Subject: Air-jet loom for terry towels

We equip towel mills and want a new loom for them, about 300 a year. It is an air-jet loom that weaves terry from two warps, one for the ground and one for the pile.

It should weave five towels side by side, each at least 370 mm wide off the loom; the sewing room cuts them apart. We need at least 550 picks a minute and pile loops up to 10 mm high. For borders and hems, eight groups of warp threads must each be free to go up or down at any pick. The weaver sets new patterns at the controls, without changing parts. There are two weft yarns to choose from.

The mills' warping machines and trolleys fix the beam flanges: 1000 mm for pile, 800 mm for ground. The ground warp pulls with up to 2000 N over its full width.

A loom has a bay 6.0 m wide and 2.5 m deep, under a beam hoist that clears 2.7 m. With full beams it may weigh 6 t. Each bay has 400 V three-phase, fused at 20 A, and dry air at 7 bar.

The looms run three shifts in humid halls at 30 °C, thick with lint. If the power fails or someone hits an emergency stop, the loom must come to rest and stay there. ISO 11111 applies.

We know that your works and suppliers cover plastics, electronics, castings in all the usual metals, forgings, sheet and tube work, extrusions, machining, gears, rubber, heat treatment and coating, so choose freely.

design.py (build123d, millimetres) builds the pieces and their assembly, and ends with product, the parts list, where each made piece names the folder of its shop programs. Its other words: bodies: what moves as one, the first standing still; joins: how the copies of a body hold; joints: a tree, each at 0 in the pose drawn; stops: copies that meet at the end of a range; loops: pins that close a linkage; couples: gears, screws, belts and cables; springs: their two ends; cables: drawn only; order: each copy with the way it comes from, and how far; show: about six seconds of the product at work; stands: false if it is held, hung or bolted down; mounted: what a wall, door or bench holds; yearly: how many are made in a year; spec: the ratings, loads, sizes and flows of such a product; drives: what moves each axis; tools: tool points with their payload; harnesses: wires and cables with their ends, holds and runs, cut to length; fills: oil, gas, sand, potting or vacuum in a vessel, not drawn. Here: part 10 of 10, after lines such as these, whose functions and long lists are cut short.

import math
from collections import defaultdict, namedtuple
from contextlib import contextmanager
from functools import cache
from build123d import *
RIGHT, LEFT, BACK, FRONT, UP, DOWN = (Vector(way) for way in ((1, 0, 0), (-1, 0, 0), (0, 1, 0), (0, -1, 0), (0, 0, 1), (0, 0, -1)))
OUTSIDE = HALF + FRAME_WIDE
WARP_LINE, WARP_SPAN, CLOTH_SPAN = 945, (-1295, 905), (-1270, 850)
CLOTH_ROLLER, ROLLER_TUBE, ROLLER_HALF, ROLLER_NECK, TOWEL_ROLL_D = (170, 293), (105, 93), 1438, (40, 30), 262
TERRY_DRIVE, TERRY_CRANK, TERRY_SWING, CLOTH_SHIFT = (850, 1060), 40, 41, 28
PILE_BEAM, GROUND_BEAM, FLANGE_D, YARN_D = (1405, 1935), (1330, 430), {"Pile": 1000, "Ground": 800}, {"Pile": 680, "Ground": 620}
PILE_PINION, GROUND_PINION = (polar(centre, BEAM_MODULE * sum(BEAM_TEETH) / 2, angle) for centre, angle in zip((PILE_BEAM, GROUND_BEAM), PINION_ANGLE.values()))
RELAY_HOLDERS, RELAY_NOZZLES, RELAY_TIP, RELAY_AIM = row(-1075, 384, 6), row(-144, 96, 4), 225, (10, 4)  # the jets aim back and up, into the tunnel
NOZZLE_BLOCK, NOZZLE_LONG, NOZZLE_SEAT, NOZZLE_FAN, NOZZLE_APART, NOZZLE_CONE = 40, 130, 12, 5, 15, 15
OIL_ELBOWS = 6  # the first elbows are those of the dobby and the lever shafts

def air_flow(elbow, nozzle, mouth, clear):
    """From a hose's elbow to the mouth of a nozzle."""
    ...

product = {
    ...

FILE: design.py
    "tools": [{"on": "Beam barrel-1", "at": (sum(WARP_SPAN) / 2, *GROUND_BEAM), "payload_kg": 160},  # what full beams and a full roll weigh more than these
              {"on": "Beam barrel-2", "at": (sum(WARP_SPAN) / 2, *PILE_BEAM), "payload_kg": 320},
              {"on": "Cloth roller-1", "at": (sum(CLOTH_SPAN) / 2, *CLOTH_ROLLER), "payload_kg": 30}],
    "fills": [{"in": vessel, "of": "mineral oil", "litres": litres} for vessel, litres in (("Left frame-1", 2.4), ("Right frame-1", 1.2), ("Dobby case-1", 5))],
    "spec": {"volts": 400, "watts": 11500, "size": [5340, 2170, 2435],
             "grams": 4630000,
             "mates": [["Motor bracket-1", "IEC 112M base"], ["Gear cover-1", "worm box 063 drive"], ["Left upper stand-1", "worm box 050 drive", (-OUTSIDE, *PILE_PINION), tuple(LEFT)],
                       ["Left frame-1", "worm box 063 drive", (-OUTSIDE, *GROUND_PINION), tuple(LEFT)], ["Terry bracket-1", "planetary square 142 mount"],
                       ["Motor pulley-1", "keyed hub 28"], ["Button plate-1", "22 hole"], ["Right crank cover-1", "housing seat 6210"]],
             "loads": [{"in": "Breast stay-1", "bar": 7}, {"on": "Back roll-1", "newtons": 3000, "way": (0, -1, -1)}, {"on": "Take-up roll-1", "newtons": 2500, "way": tuple(UP)}],
             "flows": [air_flow(OIL_ELBOWS + 1, "Relay nozzle-1", (1.6, 0, RELAY_TIP - 3.4), 1.2), air_flow(OIL_ELBOWS + len(RELAY_HOLDERS) + 1, "Nozzle tube-1", (NOZZLE_LONG - 2, 0, 0), 0.4)],
             "work": [{"drive": "terry crank", "by": "motor", "out": "cloth table", "travel": CLOTH_SHIFT, "newtons": 2500, "rated": 269000}]},
}
